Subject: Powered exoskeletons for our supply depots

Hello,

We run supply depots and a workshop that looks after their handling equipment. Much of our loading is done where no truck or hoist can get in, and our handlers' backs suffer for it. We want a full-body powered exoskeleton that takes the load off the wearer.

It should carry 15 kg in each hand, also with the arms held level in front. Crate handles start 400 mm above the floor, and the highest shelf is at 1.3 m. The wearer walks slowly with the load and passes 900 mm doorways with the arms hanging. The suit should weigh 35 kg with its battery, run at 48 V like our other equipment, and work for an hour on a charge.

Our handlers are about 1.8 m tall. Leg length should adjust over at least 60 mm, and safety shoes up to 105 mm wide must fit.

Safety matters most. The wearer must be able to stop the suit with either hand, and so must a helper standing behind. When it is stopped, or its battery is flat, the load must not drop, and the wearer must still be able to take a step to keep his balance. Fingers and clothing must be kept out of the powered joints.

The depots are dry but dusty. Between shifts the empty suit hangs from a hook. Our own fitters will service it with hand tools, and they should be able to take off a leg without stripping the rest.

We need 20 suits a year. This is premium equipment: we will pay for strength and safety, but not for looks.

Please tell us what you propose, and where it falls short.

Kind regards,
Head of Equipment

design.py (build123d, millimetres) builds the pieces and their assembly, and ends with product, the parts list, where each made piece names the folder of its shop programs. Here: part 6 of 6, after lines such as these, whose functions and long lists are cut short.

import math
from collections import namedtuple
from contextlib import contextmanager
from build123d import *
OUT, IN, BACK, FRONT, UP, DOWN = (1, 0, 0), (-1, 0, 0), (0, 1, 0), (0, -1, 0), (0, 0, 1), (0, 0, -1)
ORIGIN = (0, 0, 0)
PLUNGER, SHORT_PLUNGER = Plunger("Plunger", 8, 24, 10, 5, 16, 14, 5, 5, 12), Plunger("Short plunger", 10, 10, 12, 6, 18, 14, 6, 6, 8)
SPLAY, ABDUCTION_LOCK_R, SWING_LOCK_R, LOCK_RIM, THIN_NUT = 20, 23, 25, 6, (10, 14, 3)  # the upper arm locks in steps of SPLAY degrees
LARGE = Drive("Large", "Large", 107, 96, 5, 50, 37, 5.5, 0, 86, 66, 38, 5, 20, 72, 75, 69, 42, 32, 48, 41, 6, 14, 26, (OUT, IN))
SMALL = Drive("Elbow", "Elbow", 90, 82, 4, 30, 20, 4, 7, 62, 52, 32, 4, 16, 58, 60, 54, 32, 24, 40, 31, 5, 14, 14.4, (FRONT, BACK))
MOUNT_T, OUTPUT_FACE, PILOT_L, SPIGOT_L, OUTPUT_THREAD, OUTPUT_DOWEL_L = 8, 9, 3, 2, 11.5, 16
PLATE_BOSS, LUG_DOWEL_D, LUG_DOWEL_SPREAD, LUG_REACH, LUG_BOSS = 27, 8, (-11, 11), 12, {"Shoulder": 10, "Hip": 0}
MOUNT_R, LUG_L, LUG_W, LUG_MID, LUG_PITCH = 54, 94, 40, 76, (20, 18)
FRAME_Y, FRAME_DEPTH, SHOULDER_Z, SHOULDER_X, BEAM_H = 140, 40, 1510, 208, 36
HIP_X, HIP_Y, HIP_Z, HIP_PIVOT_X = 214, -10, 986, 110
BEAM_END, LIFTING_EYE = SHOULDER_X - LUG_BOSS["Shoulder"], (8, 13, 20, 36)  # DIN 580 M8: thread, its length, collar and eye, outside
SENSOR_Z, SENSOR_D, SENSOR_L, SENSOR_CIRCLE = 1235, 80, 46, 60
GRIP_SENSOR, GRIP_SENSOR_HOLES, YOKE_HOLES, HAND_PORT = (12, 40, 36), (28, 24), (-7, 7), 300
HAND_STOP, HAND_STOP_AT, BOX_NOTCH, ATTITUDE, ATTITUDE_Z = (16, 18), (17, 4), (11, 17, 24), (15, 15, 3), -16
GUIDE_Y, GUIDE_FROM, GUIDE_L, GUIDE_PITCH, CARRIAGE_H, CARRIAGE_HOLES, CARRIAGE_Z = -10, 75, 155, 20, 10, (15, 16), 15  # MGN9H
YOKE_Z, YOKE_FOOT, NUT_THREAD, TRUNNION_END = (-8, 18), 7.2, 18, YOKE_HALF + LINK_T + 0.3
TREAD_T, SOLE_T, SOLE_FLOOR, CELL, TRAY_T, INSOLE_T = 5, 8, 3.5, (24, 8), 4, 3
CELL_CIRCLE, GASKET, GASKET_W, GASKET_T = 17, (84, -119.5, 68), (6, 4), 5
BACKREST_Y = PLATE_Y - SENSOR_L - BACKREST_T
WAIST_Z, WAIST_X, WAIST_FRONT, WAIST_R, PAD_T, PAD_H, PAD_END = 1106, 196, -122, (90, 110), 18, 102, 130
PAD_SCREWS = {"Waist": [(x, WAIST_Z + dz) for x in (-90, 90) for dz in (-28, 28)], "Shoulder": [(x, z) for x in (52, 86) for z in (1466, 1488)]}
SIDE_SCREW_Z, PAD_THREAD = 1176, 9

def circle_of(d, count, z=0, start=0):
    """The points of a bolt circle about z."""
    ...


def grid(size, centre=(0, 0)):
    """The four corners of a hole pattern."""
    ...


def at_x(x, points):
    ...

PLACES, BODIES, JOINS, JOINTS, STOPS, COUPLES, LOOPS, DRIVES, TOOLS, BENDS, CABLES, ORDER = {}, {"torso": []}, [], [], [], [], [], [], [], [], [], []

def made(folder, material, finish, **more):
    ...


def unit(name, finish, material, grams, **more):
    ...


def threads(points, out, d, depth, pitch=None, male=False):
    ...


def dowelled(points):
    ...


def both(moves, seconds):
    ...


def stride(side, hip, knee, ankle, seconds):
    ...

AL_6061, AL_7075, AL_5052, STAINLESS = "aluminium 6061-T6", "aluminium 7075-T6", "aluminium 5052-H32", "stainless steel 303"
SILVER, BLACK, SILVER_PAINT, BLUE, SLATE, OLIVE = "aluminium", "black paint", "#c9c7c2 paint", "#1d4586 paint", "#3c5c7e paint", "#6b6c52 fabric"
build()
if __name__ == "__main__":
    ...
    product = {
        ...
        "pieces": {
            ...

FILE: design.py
            "Elbow bracket left": made("elbow_bracket_left", AL_7075, SILVER),
            "Elbow bracket right": made("elbow_bracket_right", AL_7075, SILVER),
            "Elbow housing": made("elbow_housing", AL_6061, SILVER),
            "Elbow rotor shaft": made("elbow_rotor_shaft", AL_7075, SILVER),
            "Elbow bearing plate": made("elbow_bearing_plate", AL_6061, SILVER),
            "Elbow cap": made("elbow_cap", "PA12", SILVER_PAINT),
            "Elbow crank": made("elbow_crank", AL_7075, SILVER),
            "Elbow cheek": made("elbow_cheek", AL_5052, SILVER),
            "Forearm tube": made("forearm_tube", AL_6061, SILVER),
            "Wrist spindle": made("wrist_spindle", AL_7075, SILVER),
            "Wrist block": made("wrist_block", AL_6061, SILVER),
            "Wrist cover": made("wrist_cover", AL_5052, SILVER),
            "Hand frame": made("hand_frame", AL_5052, SILVER),
            "Grip yoke": made("grip_yoke", AL_5052, SILVER),
            "Grip": made("grip", AL_6061, SILVER),
            "Switch box left": made("switch_box_left", "PA12", SILVER_PAINT),
            "Switch box right": made("switch_box_right", "PA12", SILVER_PAINT),
            "Battery strap": made("battery_strap", AL_5052, SILVER),
            "Battery pad": made("battery_pad", "foam", "black foam"),
            "Power board": made("power_board", "FR4", "green plastic"),
            "Pack cover": made("pack_cover", "PA12", SILVER_PAINT),
            "Backrest": made("backrest", AL_7075, BLACK),
            "Side strap": made("side_strap", "fabric", OLIVE),
            "Chest strap left": made("chest_strap_left", "fabric", OLIVE),
            "Chest strap right": made("chest_strap_right", "fabric", OLIVE),
            "Tail fold": made("tail_fold", "fabric", OLIVE),
            "Back pad": made("back_pad", "foam", "black foam"),
            "Plate grommet": unit("slit cable grommet 10 x 14 x 4", "black rubber", "rubber", 1),
            "Lifting eye": unit("lifting eye bolt DIN 580 M8, 140 kg", "zinc steel", "steel", 50, threads=threads([ORIGIN], UP, *LIFTING_EYE[:2], male=True)),
            "Back force sensor": unit("six-axis force sensor 80 mm, 1 kN, 12 V, CAN", "aluminium", "aluminium", 380, threads=threads(circle_of(SENSOR_CIRCLE, 4, 0, 45), DOWN, 4, 10) + threads(circle_of(SENSOR_CIRCLE, 4, SENSOR_L, 45), UP, 4, 10)),
            "Bush 12": unit("flanged bush 12 x 14 x 12, high-tensile bronze", "bronze", "bronze", 5),
            "Lead sleeve": unit("slit silicone cable bush 2.5, 5 square x 10", "black rubber", "silicone", 0.2),
            "Bearing 6801 inner ring": {"bought": "BEARING 6801"},
            "Bearing 6801 outer ring": {"bought": "BEARING 6801"},
            "Large stator": unit("frameless motor 69 x 20, 48 V 330 W, 2500 rpm, 1.25 Nm rated, 4 Nm peak", "copper", "steel", 230),
            "Large rotor": unit("frameless motor 69 x 20, 48 V 330 W, 2500 rpm, 1.25 Nm rated, 4 Nm peak", "steel", "steel", 55),
            "Large brake hub": unit("spring-applied brake 48 V 6 W, 1.5 Nm", "steel", "steel", 10),
            "Large brake": unit("spring-applied brake 48 V 6 W, 1.5 Nm", "blackened steel", "steel", 105),
            "Encoder magnet": {"bought": "MAGNET 6x2.5"},
            "Key 3x3x8": unit("parallel key DIN 6885 A, 3 x 3 x 8", "steel", "steel", 0.5),
            "Timing belt": unit("timing belt HTD 560-5M-9", "black rubber", "rubber", 19),
            "Hip reducer case": unit("strain wave reducer size 25, 120:1, light unit, sealed, with crossed-roller output bearing and a pilot bearing for the input", "steel", "steel", 680),
            "Hip reducer output": unit("strain wave reducer size 25, 120:1, light unit, sealed, with crossed-roller output bearing and a pilot bearing for the input", "steel", "steel", 300, threads=threads(circle_of(LARGE.output_circle, 6, OUTPUT_FACE), UP, LARGE.output_bolt, OUTPUT_THREAD)),
            "Hip wave generator": unit("strain wave reducer size 25, 120:1, light unit, sealed, with crossed-roller output bearing and a pilot bearing for the input", "steel", "steel", 120),
            "Large encoder reader": unit("inductive absolute ring encoder, 64 mm bore, 5 V supply, 3.3 V SSI", "green plastic", "FR4", 7),
            "Large encoder ring": unit("inductive absolute ring encoder, 64 mm bore, 5 V supply, 3.3 V SSI", "black plastic", "FR4", 7),
            "Trunk socket": unit("Micro-Fit 3.0 header 43045-0800, right-angle, 8.5 A a pin", "black plastic", "PA6", 1.2),
            "Trunk plug": unit("Micro-Fit 3.0 plug 43025-0800, keyed and latched", "black plastic", "PA6", 1.5),
            "E-clip 10": {"bought": "DIN6799 10"},
            "Guide rail": unit("linear guide MGN9H, rail 155 long", "steel", "steel", 59),
            "Guide carriage": unit("linear guide MGN9H, rail 155 long", "steel", "steel", 26, threads=threads(at_x(CARRIAGE_H, grid(CARRIAGE_HOLES)), OUT, 3, 3.3)),
            "Thrust bearing shaft washer": unit("thrust ball bearing F8-19M, 8 x 19 x 7", "steel", "steel", 4),
            "Thrust bearing housing washer": unit("thrust ball bearing F8-19M, 8 x 19 x 7", "steel", "steel", 4),
            "Bearing 698 inner ring": {"bought": "BEARING 698"},
            "Bearing 698 outer ring": {"bought": "BEARING 698"},
            "Ball screw": unit("ball screw 12 x 2 with machined ends and nose-threaded nut", "steel", "steel", 145, threads=threads([(0, 0, 32)], UP, 8, 8, pitch=1, male=True)),
            "Ball nut": unit("ball screw 12 x 2 with machined ends and nose-threaded nut", "steel", "steel", 70, threads=threads([ORIGIN], UP, NUT_THREAD, 10, pitch=1, male=True)),
            "Lock nut": {"bought": "ISO4035 M8x1"},
            "Coupling": unit("clamp-type bellows coupling 6-8, 19 x 22", "aluminium", "aluminium", 14),
            "Knee motor": unit("servo motor 40 mm, 48 V 200 W, 0.4 Nm rated, 1.4 Nm peak, 6000 rpm at most, with encoder, keyed plugs and 1.5 Nm spring-applied brake with latching hand release", SILVER, "steel", 810),
            "Knee motor shaft": unit("servo motor 40 mm, 48 V 200 W, 0.4 Nm rated, 1.4 Nm peak, 6000 rpm at most, with encoder, keyed plugs and 1.5 Nm spring-applied brake with latching hand release", "steel", "steel", 10),
            "Tail bush": unit("self-lubricating bronze bush 6 x 8 x 10", "bronze", "bronze", 2),
            "Link bush": unit("bronze bush 8 x 10 x 4", "bronze", "bronze", 1),
            "Large washer M4": unit("large washer DIN 9021 M4", "stainless steel", "stainless steel", 1),
            "Standoff": {"bought": "STANDOFF M3x5"},
            "Knee bush": unit("flanged bush 15 x 17 x 9, steel-backed and PTFE-lined", "steel", "steel", 5),
            "Knee encoder": unit("magnetic encoder module 12 bit, 5 V supply, 3.3 V SSI, 20 mm", "black plastic", "PBT", 3),
            "Load cell": unit("sealed tension and compression load cell 2 kN, 24 x 8", "stainless steel", "stainless steel", 18, threads=threads([(0, 0, CELL[1])], UP, 3, 6.5) + threads(circle_of(CELL_CIRCLE, 3, start=90), DOWN, 3, 5)),
            "Toe strap": unit("set of snowboard-type ratchet bindings: straps with riveted buckles, and toothed ladders", "black rubber", "TPU", 11),
            "Toe ladder": unit("set of snowboard-type ratchet bindings: straps with riveted buckles, and toothed ladders", "black plastic", "TPU", 6),
            "Ratchet buckle": unit("set of snowboard-type ratchet bindings: straps with riveted buckles, and toothed ladders", "#d8352a plastic", "PA6", 5),
            "Buckle lever": unit("set of snowboard-type ratchet bindings: straps with riveted buckles, and toothed ladders", "black plastic", "PA6", 3),
            "Instep strap": unit("set of snowboard-type ratchet bindings: straps with riveted buckles, and toothed ladders", "black rubber", "TPU", 13),
            "Instep ladder": unit("set of snowboard-type ratchet bindings: straps with riveted buckles, and toothed ladders", "black plastic", "TPU", 7),
            "Insert M4": {"bought": "INSERT M4x4"},
            "Bush 10": unit("flanged bush 10 x 12 x 7, high-tensile bronze", "bronze", "bronze", 3),
            "E-clip 8": {"bought": "DIN6799 8"},
            "Cable clip": unit("self-adhesive cable tie mount with tie", "black plastic", "PA6", 0.5),
            "Shoulder reducer case": unit("strain wave reducer size 25, 160:1, light unit, sealed, with crossed-roller output bearing", "steel", "steel", 680),
            "Shoulder reducer output": unit("strain wave reducer size 25, 160:1, light unit, sealed, with crossed-roller output bearing", "steel", "steel", 300, threads=threads(circle_of(LARGE.output_circle, 6, OUTPUT_FACE), UP, LARGE.output_bolt, OUTPUT_THREAD)),
            "Shoulder wave generator": unit("strain wave reducer size 25, 160:1, light unit, sealed, with crossed-roller output bearing", "steel", "steel", 120),
            "Upright socket": unit("Micro-Fit 3.0 header 43045-0812, upright, 8.5 A a pin", "black plastic", "PA6", 1.2),
            "Motor socket": unit("Micro-Fit 3.0 header 43650-0515, upright, 8.5 A a pin", "black plastic", "PA6", 1.2),
            "Motor plug": unit("Micro-Fit 3.0 plug 43645-0500, keyed and latched", "black plastic", "PA6", 1.3),
            "Bush 16": unit("flanged bush 16 x 18 x 7, high-tensile bronze", "bronze", "bronze", 4),
            "Needle bearing": unit("drawn-cup needle bearing HK2012, 20 x 26 x 12", "steel", "steel", 14),
            "Thrust washer": unit("bronze thrust washer 20 x 30 x 1, chamfered bore", "bronze", "bronze", 3),
            "Circlip 20": unit("circlip DIN 471, 20 x 1.2", "blackened steel", "spring steel", 1.3),
            "Plunger body": unit("indexing plunger M8 x 1 with spring, rest position and hardened 5 mm pin", "stainless steel", "stainless steel", 9, threads=threads([ORIGIN], UP, PLUNGER.thread, PLUNGER.length, pitch=1, male=True)),
            "Plunger pin": unit("indexing plunger M8 x 1 with spring, rest position and hardened 5 mm pin", "stainless steel", "stainless steel", 9),
            "Short plunger body": unit("short indexing plunger M10 x 1 with spring, rest position and hardened 6 mm pin", "stainless steel", "stainless steel", 9, threads=threads([ORIGIN], UP, SHORT_PLUNGER.thread, SHORT_PLUNGER.length, pitch=1, male=True)),
            "Short plunger pin": unit("short indexing plunger M10 x 1 with spring, rest position and hardened 6 mm pin", "stainless steel", "stainless steel", 10),
            "Plunger nut": unit("panel nut M10 x 1", "zinc steel", "steel", 2, threads=threads([ORIGIN], DOWN, THIN_NUT[0], THIN_NUT[2], pitch=1)),
            "Large washer M6": unit("large washer DIN 440 M6", "stainless steel", "stainless steel", 5),
            "Elbow stator": unit("frameless motor 54 x 20, 48 V 200 W, 3300 rpm, 0.58 Nm rated, 1.6 Nm peak", "copper", "steel", 125),
            "Elbow rotor": unit("frameless motor 54 x 20, 48 V 200 W, 3300 rpm, 0.58 Nm rated, 1.6 Nm peak", "steel", "steel", 33),
            "Elbow reducer case": unit("strain wave reducer size 20, 160:1, full length hat type, sealed, with crossed-roller output bearing", "steel", "steel", 480),
            "Elbow reducer output": unit("strain wave reducer size 20, 160:1, full length hat type, sealed, with crossed-roller output bearing", "steel", "steel", 250, threads=threads(circle_of(SMALL.output_circle, 6, OUTPUT_FACE), UP, SMALL.output_bolt, OUTPUT_THREAD)),
            "Elbow wave generator": unit("strain wave reducer size 20, 160:1, full length hat type, sealed, with crossed-roller output bearing", "steel", "steel", 80),
            "Elbow encoder reader": unit("inductive absolute ring encoder, 50 mm bore, 5 V supply, 3.3 V SSI", "green plastic", "FR4", 5),
            "Elbow encoder ring": unit("inductive absolute ring encoder, 50 mm bore, 5 V supply, 3.3 V SSI", "black plastic", "FR4", 4),
            "Elbow brake hub": unit("spring-applied brake 48 V 6 W, 0.6 Nm", "steel", "steel", 10),
            "Elbow brake": unit("spring-applied brake 48 V 6 W, 0.6 Nm", "blackened steel", "steel", 65),
            "Motor encoder": unit("magnetic encoder module 12 bit, 5 V supply, 3.3 V SSI, 40 mm", "black plastic", "PBT", 7),
            "Hand grommet": unit("slit silicone cable bush 2.5 x 14 x 6", "black rubber", "silicone", 1),
            "Tube grommet": unit("slit silicone cable bush 10 x 14 x 4", "black rubber", "silicone", 0.3),
            "Grip sensor": unit("three-axis force sensor 200 N, 5 V supply, 0 to 3 V out", "aluminium", "aluminium", 45, threads=threads(at_x(0, grid(GRIP_SENSOR_HOLES)), OUT, 4, 9) + threads([(-GRIP_SENSOR[0], y, 0) for y in YOKE_HOLES], IN, 5, 9)),
            "Rocker switch": {"bought": "SWITCH rocker", "finish": "light grey plastic"},
            "Hand stop button": unit("emergency stop button 16 mm, latching, two NC contacts, 24 V 1 A", "#c8201a plastic", "PA6", 14, threads=threads([ORIGIN], UP, HAND_STOP[0], 10, pitch=1, male=True)),
            "Attitude sensor": unit("inertial attitude sensor module, 5 V supply, 3.3 V serial out", "black plastic", "PBT", 1),
            "Battery stop": unit("nylon spacer 3.2 x 12 x 16", "white plastic", "PA6", 1.7),
            "Battery": unit("lithium-ion battery pack 13S2P, 48 V 10 Ah, 60 A peak, with BMS protection, thermistor, 50 A main fuse and 5 A charging fuse", "#2a62b8 plastic", "ABS", 2300),
            "Computer": unit("embedded computer 12 V 15 W with fan, inertial sensor and CAN", "black paint", "aluminium", 260),
            "Contactor": unit("DC contactor 48 V 80 A, coil 12 V", "black plastic", "PBT", 150),
            "Brake resistor": unit("aluminium-housed resistor 6.8 ohms 50 W", "aluminium", "aluminium", 32),
            "Stop button": unit("emergency stop button 22 mm, two NC contacts, 60 V 3 A", "#c8201a plastic", "PA6", 45, threads=threads([ORIGIN], UP, 22, 10, pitch=1, male=True)),
            "Panel nut M22": unit("panel nut M22 x 1", "zinc steel", "steel", 6, threads=threads([ORIGIN], DOWN, 22, 3, pitch=1)),
            "Main switch": unit("rotary battery main switch 22 mm, 48 V 80 A", "black plastic", "PA6", 60, threads=threads([ORIGIN], UP, 22, 10, pitch=1, male=True)),
            "Charging socket": unit("keyed charging socket GX16 with shrouded contacts and dust cap, 60 V 7 A", "chrome", "zinc", 15, threads=threads([ORIGIN], UP, 16, 10, pitch=1, male=True)),
            "Panel nut M16": unit("panel nut M16 x 1", "zinc steel", "steel", 2.5, threads=threads([ORIGIN], DOWN, 16, 3, pitch=1)),
            "Grommet": unit("slit cable grommet 6 x 10 x 2", "black rubber", "rubber", 1),
            "Waist pad": unit("padded military rucksack hip belt with 50 mm webbing, buckle and T-nuts", "#b3a585 fabric", "fabric", 280, threads=threads([(x, BACKREST_Y, z - WAIST_Z) for x, z in PAD_SCREWS["Waist"]], BACK, 4, PAD_THREAD)),
            "Belt left": unit("padded military rucksack hip belt with 50 mm webbing, buckle and T-nuts", "#6b6c52 fabric", "fabric", 22),
            "Belt right": unit("padded military rucksack hip belt with 50 mm webbing, buckle and T-nuts", "#6b6c52 fabric", "fabric", 18),
            "Belt buckle": unit("padded military rucksack hip belt with 50 mm webbing, buckle and T-nuts", "black plastic", "acetal (POM)", 34),
            "Belt tail": unit("padded military rucksack hip belt with 50 mm webbing, buckle and T-nuts", "#6b6c52 fabric", "fabric", 7),
            "Shoulder webbing left": unit("pair of padded military rucksack shoulder straps with ladder locks and T-nuts", "#6b6c52 fabric", "fabric", 15),
            "Ladder lock": unit("pair of padded military rucksack shoulder straps with ladder locks and T-nuts", "#3d3e30 plastic", "acetal (POM)", 5),
            "Shoulder pad left": unit("pair of padded military rucksack shoulder straps with ladder locks and T-nuts", "#b3a585 fabric", "fabric", 85, threads=threads([(x, BACKREST_Y, z) for x, z in PAD_SCREWS["Shoulder"]], BACK, 4, PAD_THREAD)),
            "D-ring": unit("D-ring 25 mm", "black plastic", "acetal (POM)", 2),
            "Shoulder webbing right": unit("pair of padded military rucksack shoulder straps with ladder locks and T-nuts", "#6b6c52 fabric", "fabric", 15),
            "Shoulder pad right": unit("pair of padded military rucksack shoulder straps with ladder locks and T-nuts", "#b3a585 fabric", "fabric", 85, threads=threads([(-x, BACKREST_Y, z) for x, z in PAD_SCREWS["Shoulder"]], BACK, 4, PAD_THREAD)),
            "Chest buckle": unit("side-release buckle 25 mm", "black plastic", "acetal (POM)", 10),
            "Strap slider": unit("webbing slider 25 mm", "black plastic", "acetal (POM)", 2),
            "Strap keeper": unit("elastic webbing keeper 25 mm", OLIVE, "fabric", 0.5),
            "Button screw M3x10": {"bought": "ISO7380 M3x10", "finish": "zinc steel"},
            "Button screw M3x12": {"bought": "ISO7380 M3x12", "finish": "zinc steel"},
            "Button screw M3x16": {"bought": "ISO7380 M3x16", "finish": "zinc steel"},
            "Button screw M3x20": {"bought": "ISO7380 M3x20", "finish": "zinc steel"},
            "Button screw M3x6": {"bought": "ISO7380 M3x6", "finish": "zinc steel"},
            "Button screw M3x8": {"bought": "ISO7380 M3x8", "finish": "zinc steel"},
            "Button screw M4x12": {"bought": "ISO7380 M4x12", "finish": "zinc steel"},
            "Button screw M4x16": {"bought": "ISO7380 M4x16", "finish": "zinc steel"},
            "Button screw M4x6": {"bought": "ISO7380 M4x6", "finish": "zinc steel"},
            "Button screw M4x8": {"bought": "ISO7380 M4x8", "finish": "zinc steel"},
            "Button screw M5x12": {"bought": "ISO7380 M5x12", "finish": "zinc steel"},
            "Button screw M5x16": {"bought": "ISO7380 M5x16", "finish": "zinc steel"},
            "Button screw M6x12": {"bought": "ISO7380 M6x12", "finish": "zinc steel"},
            "Button screw M6x16": {"bought": "ISO7380 M6x16", "finish": "zinc steel"},
            "Dowel 4x10": unit("hardened dowel pin ISO 8734, 4 x 10, m6", "steel", "hardened steel", 1.0),
            "Dowel 4x14": unit("hardened pull dowel 4 x 14, m6, tapped M2", "steel", "hardened steel", 1.4),
            "Dowel 4x32": unit("hardened dowel pin ISO 8734, 4 x 32, m6", "steel", "hardened steel", 3.2),
            "Dowel 5x16": unit("hardened dowel pin ISO 8734, 5 x 16, m6", "steel", "hardened steel", 2.5),
            "Dowel 6x16": unit("hardened dowel pin ISO 8734, 6 x 16, m6", "steel", "hardened steel", 3.6),
            "Dowel 6x32": unit("hardened dowel pin ISO 8734, 6 x 32, m6", "steel", "hardened steel", 7.1),
            "Dowel 6x50": unit("hardened dowel pin ISO 8734, 6 x 50, m6", "steel", "hardened steel", 11.1),
            "Dowel 8x20": unit("hardened dowel pin ISO 8734, 8 x 20, m6", "steel", "hardened steel", 7.9),
            "Dowel 8x30": unit("hardened dowel pin ISO 8734, 8 x 30, m6", "steel", "hardened steel", 11.8),
            "Screw M3x10": {"bought": "ISO4762 M3x10", "finish": "zinc steel"},
            "Screw M3x12": {"bought": "ISO4762 M3x12", "finish": "zinc steel"},
            "Screw M3x30": {"bought": "ISO4762 M3x30", "finish": "zinc steel"},
            "Screw M3x8": {"bought": "ISO4762 M3x8", "finish": "zinc steel"},
            "Screw M4x20": {"bought": "ISO4762 M4x20", "finish": "zinc steel"},
            "Screw M4x25": {"bought": "ISO4762 M4x25", "finish": "zinc steel"},
            "Screw M4x30": {"bought": "ISO4762 M4x30", "finish": "zinc steel"},
            "Screw M5x16": {"bought": "ISO4762 M5x16", "finish": "zinc steel"},
            "Screw M5x20": {"bought": "ISO4762 M5x20", "finish": "zinc steel"},
            "Screw M5x30": {"bought": "ISO4762 M5x30", "finish": "zinc steel"},
            "Screw M5x50": {"bought": "ISO4762 M5x50", "finish": "zinc steel"},
            "Screw M6x20": {"bought": "ISO4762 M6x20", "finish": "zinc steel"},
            "Screw M6x30": {"bought": "ISO4762 M6x30", "finish": "zinc steel"},
            "Set screw M3x4": {"bought": "ISO4026 M3x4", "finish": "zinc steel"},
            "Set screw M6x10": {"bought": "ISO4026 M6x10", "finish": "zinc steel"},
            "Set screw M6x12": {"bought": "ISO4026 M6x12", "finish": "zinc steel"},
            "Spacer 1": unit("aluminium spacer 3.2 x 6 x 1", "aluminium", "aluminium", 0.1),
            "Spacer 14": unit("aluminium spacer 3.2 x 6 x 14", "aluminium", "aluminium", 0.8),
            "Spacer 3": unit("aluminium spacer 3.2 x 6 x 3", "aluminium", "aluminium", 0.2),
            "Spacer 5": unit("aluminium spacer 3.2 x 6 x 5", "aluminium", "aluminium", 0.3),
            "Sunk screw M3x16": {"bought": "ISO10642 M3x16", "finish": "zinc steel"},
            "Sunk screw M3x20": {"bought": "ISO10642 M3x20", "finish": "zinc steel"},
            "Sunk screw M3x8": {"bought": "ISO10642 M3x8", "finish": "zinc steel"},
            "Sunk screw M4x12": {"bought": "ISO10642 M4x12", "finish": "zinc steel"},
            "Sunk screw M5x12": {"bought": "ISO10642 M5x12", "finish": "zinc steel"},
        },
        "bodies": BODIES, "joins": JOINS, "joints": JOINTS, "stops": STOPS, "loops": LOOPS, "couples": COUPLES, "bends": BENDS,
        "drives": DRIVES, "tools": TOOLS, "order": ORDER,
        "tolerances": {"Pelvic arm": dowelled((HIP_X - HIP_PIVOT_X + LUG_REACH / 2, HIP_Y + LUG_MID - FRAME_Y + y, 0) for y in LUG_DOWEL_SPREAD),
                       **{f"{joint} mount {side}": dowelled((hand * (LUG_MID + x), 0, 0) for x in LUG_DOWEL_SPREAD)
                          for joint in LUG_BOSS for side, hand in (("left", 1), ("right", -1))}},
        "balances": True,  # it walks, but its wearer keeps the balance; empty, it hangs on a stand
        # Rails
        #   Battery rail: 13S pack behind its BMS and 50 A fuse, through the main switch and 6 mm2 leads to the power board's XT90; 48 V, 44 A with all drives at rated power.
        #   Drive bus: battery rail through the contactor, then one 15 A fuse and one trunk (48 V with two pins a pole, CAN, two stop lines) for each limb; 48 V, 11 A a limb.
        #     Peak torque is given at low speed only: the drivers keep a limb under 15 A. The stop relay precharges the bus through 12 ohms and a PTC fuse.
        #     Above 56 V a chopper on the bus puts what the drives give back into the brake resistor: 460 W for a second, 20 W on average.
        #   12 V, 5 A: converter on the power board, behind a 3 A fuse and ahead of the contactor; computer and its fan 1.25 A, contactor and relay 0.2 A, stop lines 0.1 A, back sensor 0.13 A.
        #   12 V 0.6 A (sole), 5 V 0.6 A (encoders, sensors) and 3.3 V 0.25 A (logic): made from the trunk on each driver; 5 V and 3.3 V on each sole board.
        # Arm trunk: power board, shoulder's round driver, long driver in the upper arm
        #   Shoulder motor (6.9 A, 11 A peak): three phase wires; brake (0.13 A): its lead to the brake output; joint encoder: SSI lead; motor encoder: chip on the driver.
        #   Elbow motor (4.2 A, 8 A peak) and brake: a lead each to the long driver's five-pin plug; motor and joint encoder: an SSI lead each to its lower signal socket.
        #   Grip sensor, attitude sensor and both rocker switches: hand cable through the forearm tube to the long driver's upper signal socket.
        #   The attitude sensor and an inertial chip on the long driver, read against the computer's, give the angles of the free pivots.
        # Leg trunk: power board, hip's round driver, knee's round driver; from there 12 V behind a 0.2 A PTC fuse, and CAN, to the sole board
        #   Hip motor (6.9 A, 14 A peak, no brake): three phase wires; joint encoder: SSI lead; motor encoder: chip on the driver.
        #   Knee motor (4.2 A, 12 A peak): three phase wires; its brake: a lead to the brake output; motor encoder and knee encoder: an SSI lead each.
        #   Four load cells: a four-way lead each to the sole board, whose inlet has five ways. Only the knees use the round driver's second SSI socket and its sole socket.
        # Backpack: computer and back force sensor: 12 V and CAN leads; brake resistor: a lead to the chopper; charging socket: lead to the battery's BMS and 5 A fuse.
        # Stop buttons: one on each hand's switch box and one on the backpack, on leads of their own, in series on two channels.
        #   One channel drops the stop relay, which stays off until it is reset, and is the 12 V supply of every gate driver; the other drops the contactor.
        #   Each also opens a transistor in series with every brake coil, so torque goes and the six brakes close even while a sinking load holds the bus up.
        # Stopped or flat: arms and knees are braked and keep the load and the height. The suit does not stand by itself: hips and ankles run free, so that the wearer
        #   can step and keep the balance. A helper takes the load, then hangs the suit by its eye or frees the knees by their levers to seat him; only then he unbuckles.
        "cables": CABLES,
        "show": [both({"shoulder flexion": 25, "elbow flexion": 15}, 1),
                 both({"shoulder flexion": 80, "elbow flexion": 45}, 1.2), both({"shoulder flexion": 20, "elbow flexion": 40}, 1),
                 stride("left", 50, 75, -12, 0.7), stride("left", 0, 0, 0, 0.7), stride("right", 50, 75, -12, 0.7), stride("right", 0, 0, 0, 0.7),
                 both({"shoulder flexion": 0, "elbow flexion": 0}, 1)],
        "spec": {"grams": 35000, "volts": 48,
                 "loads": [{"on": tool["on"], "newtons": 150, "way": DOWN, "at": tool["at"]} for tool in TOOLS]},
    }
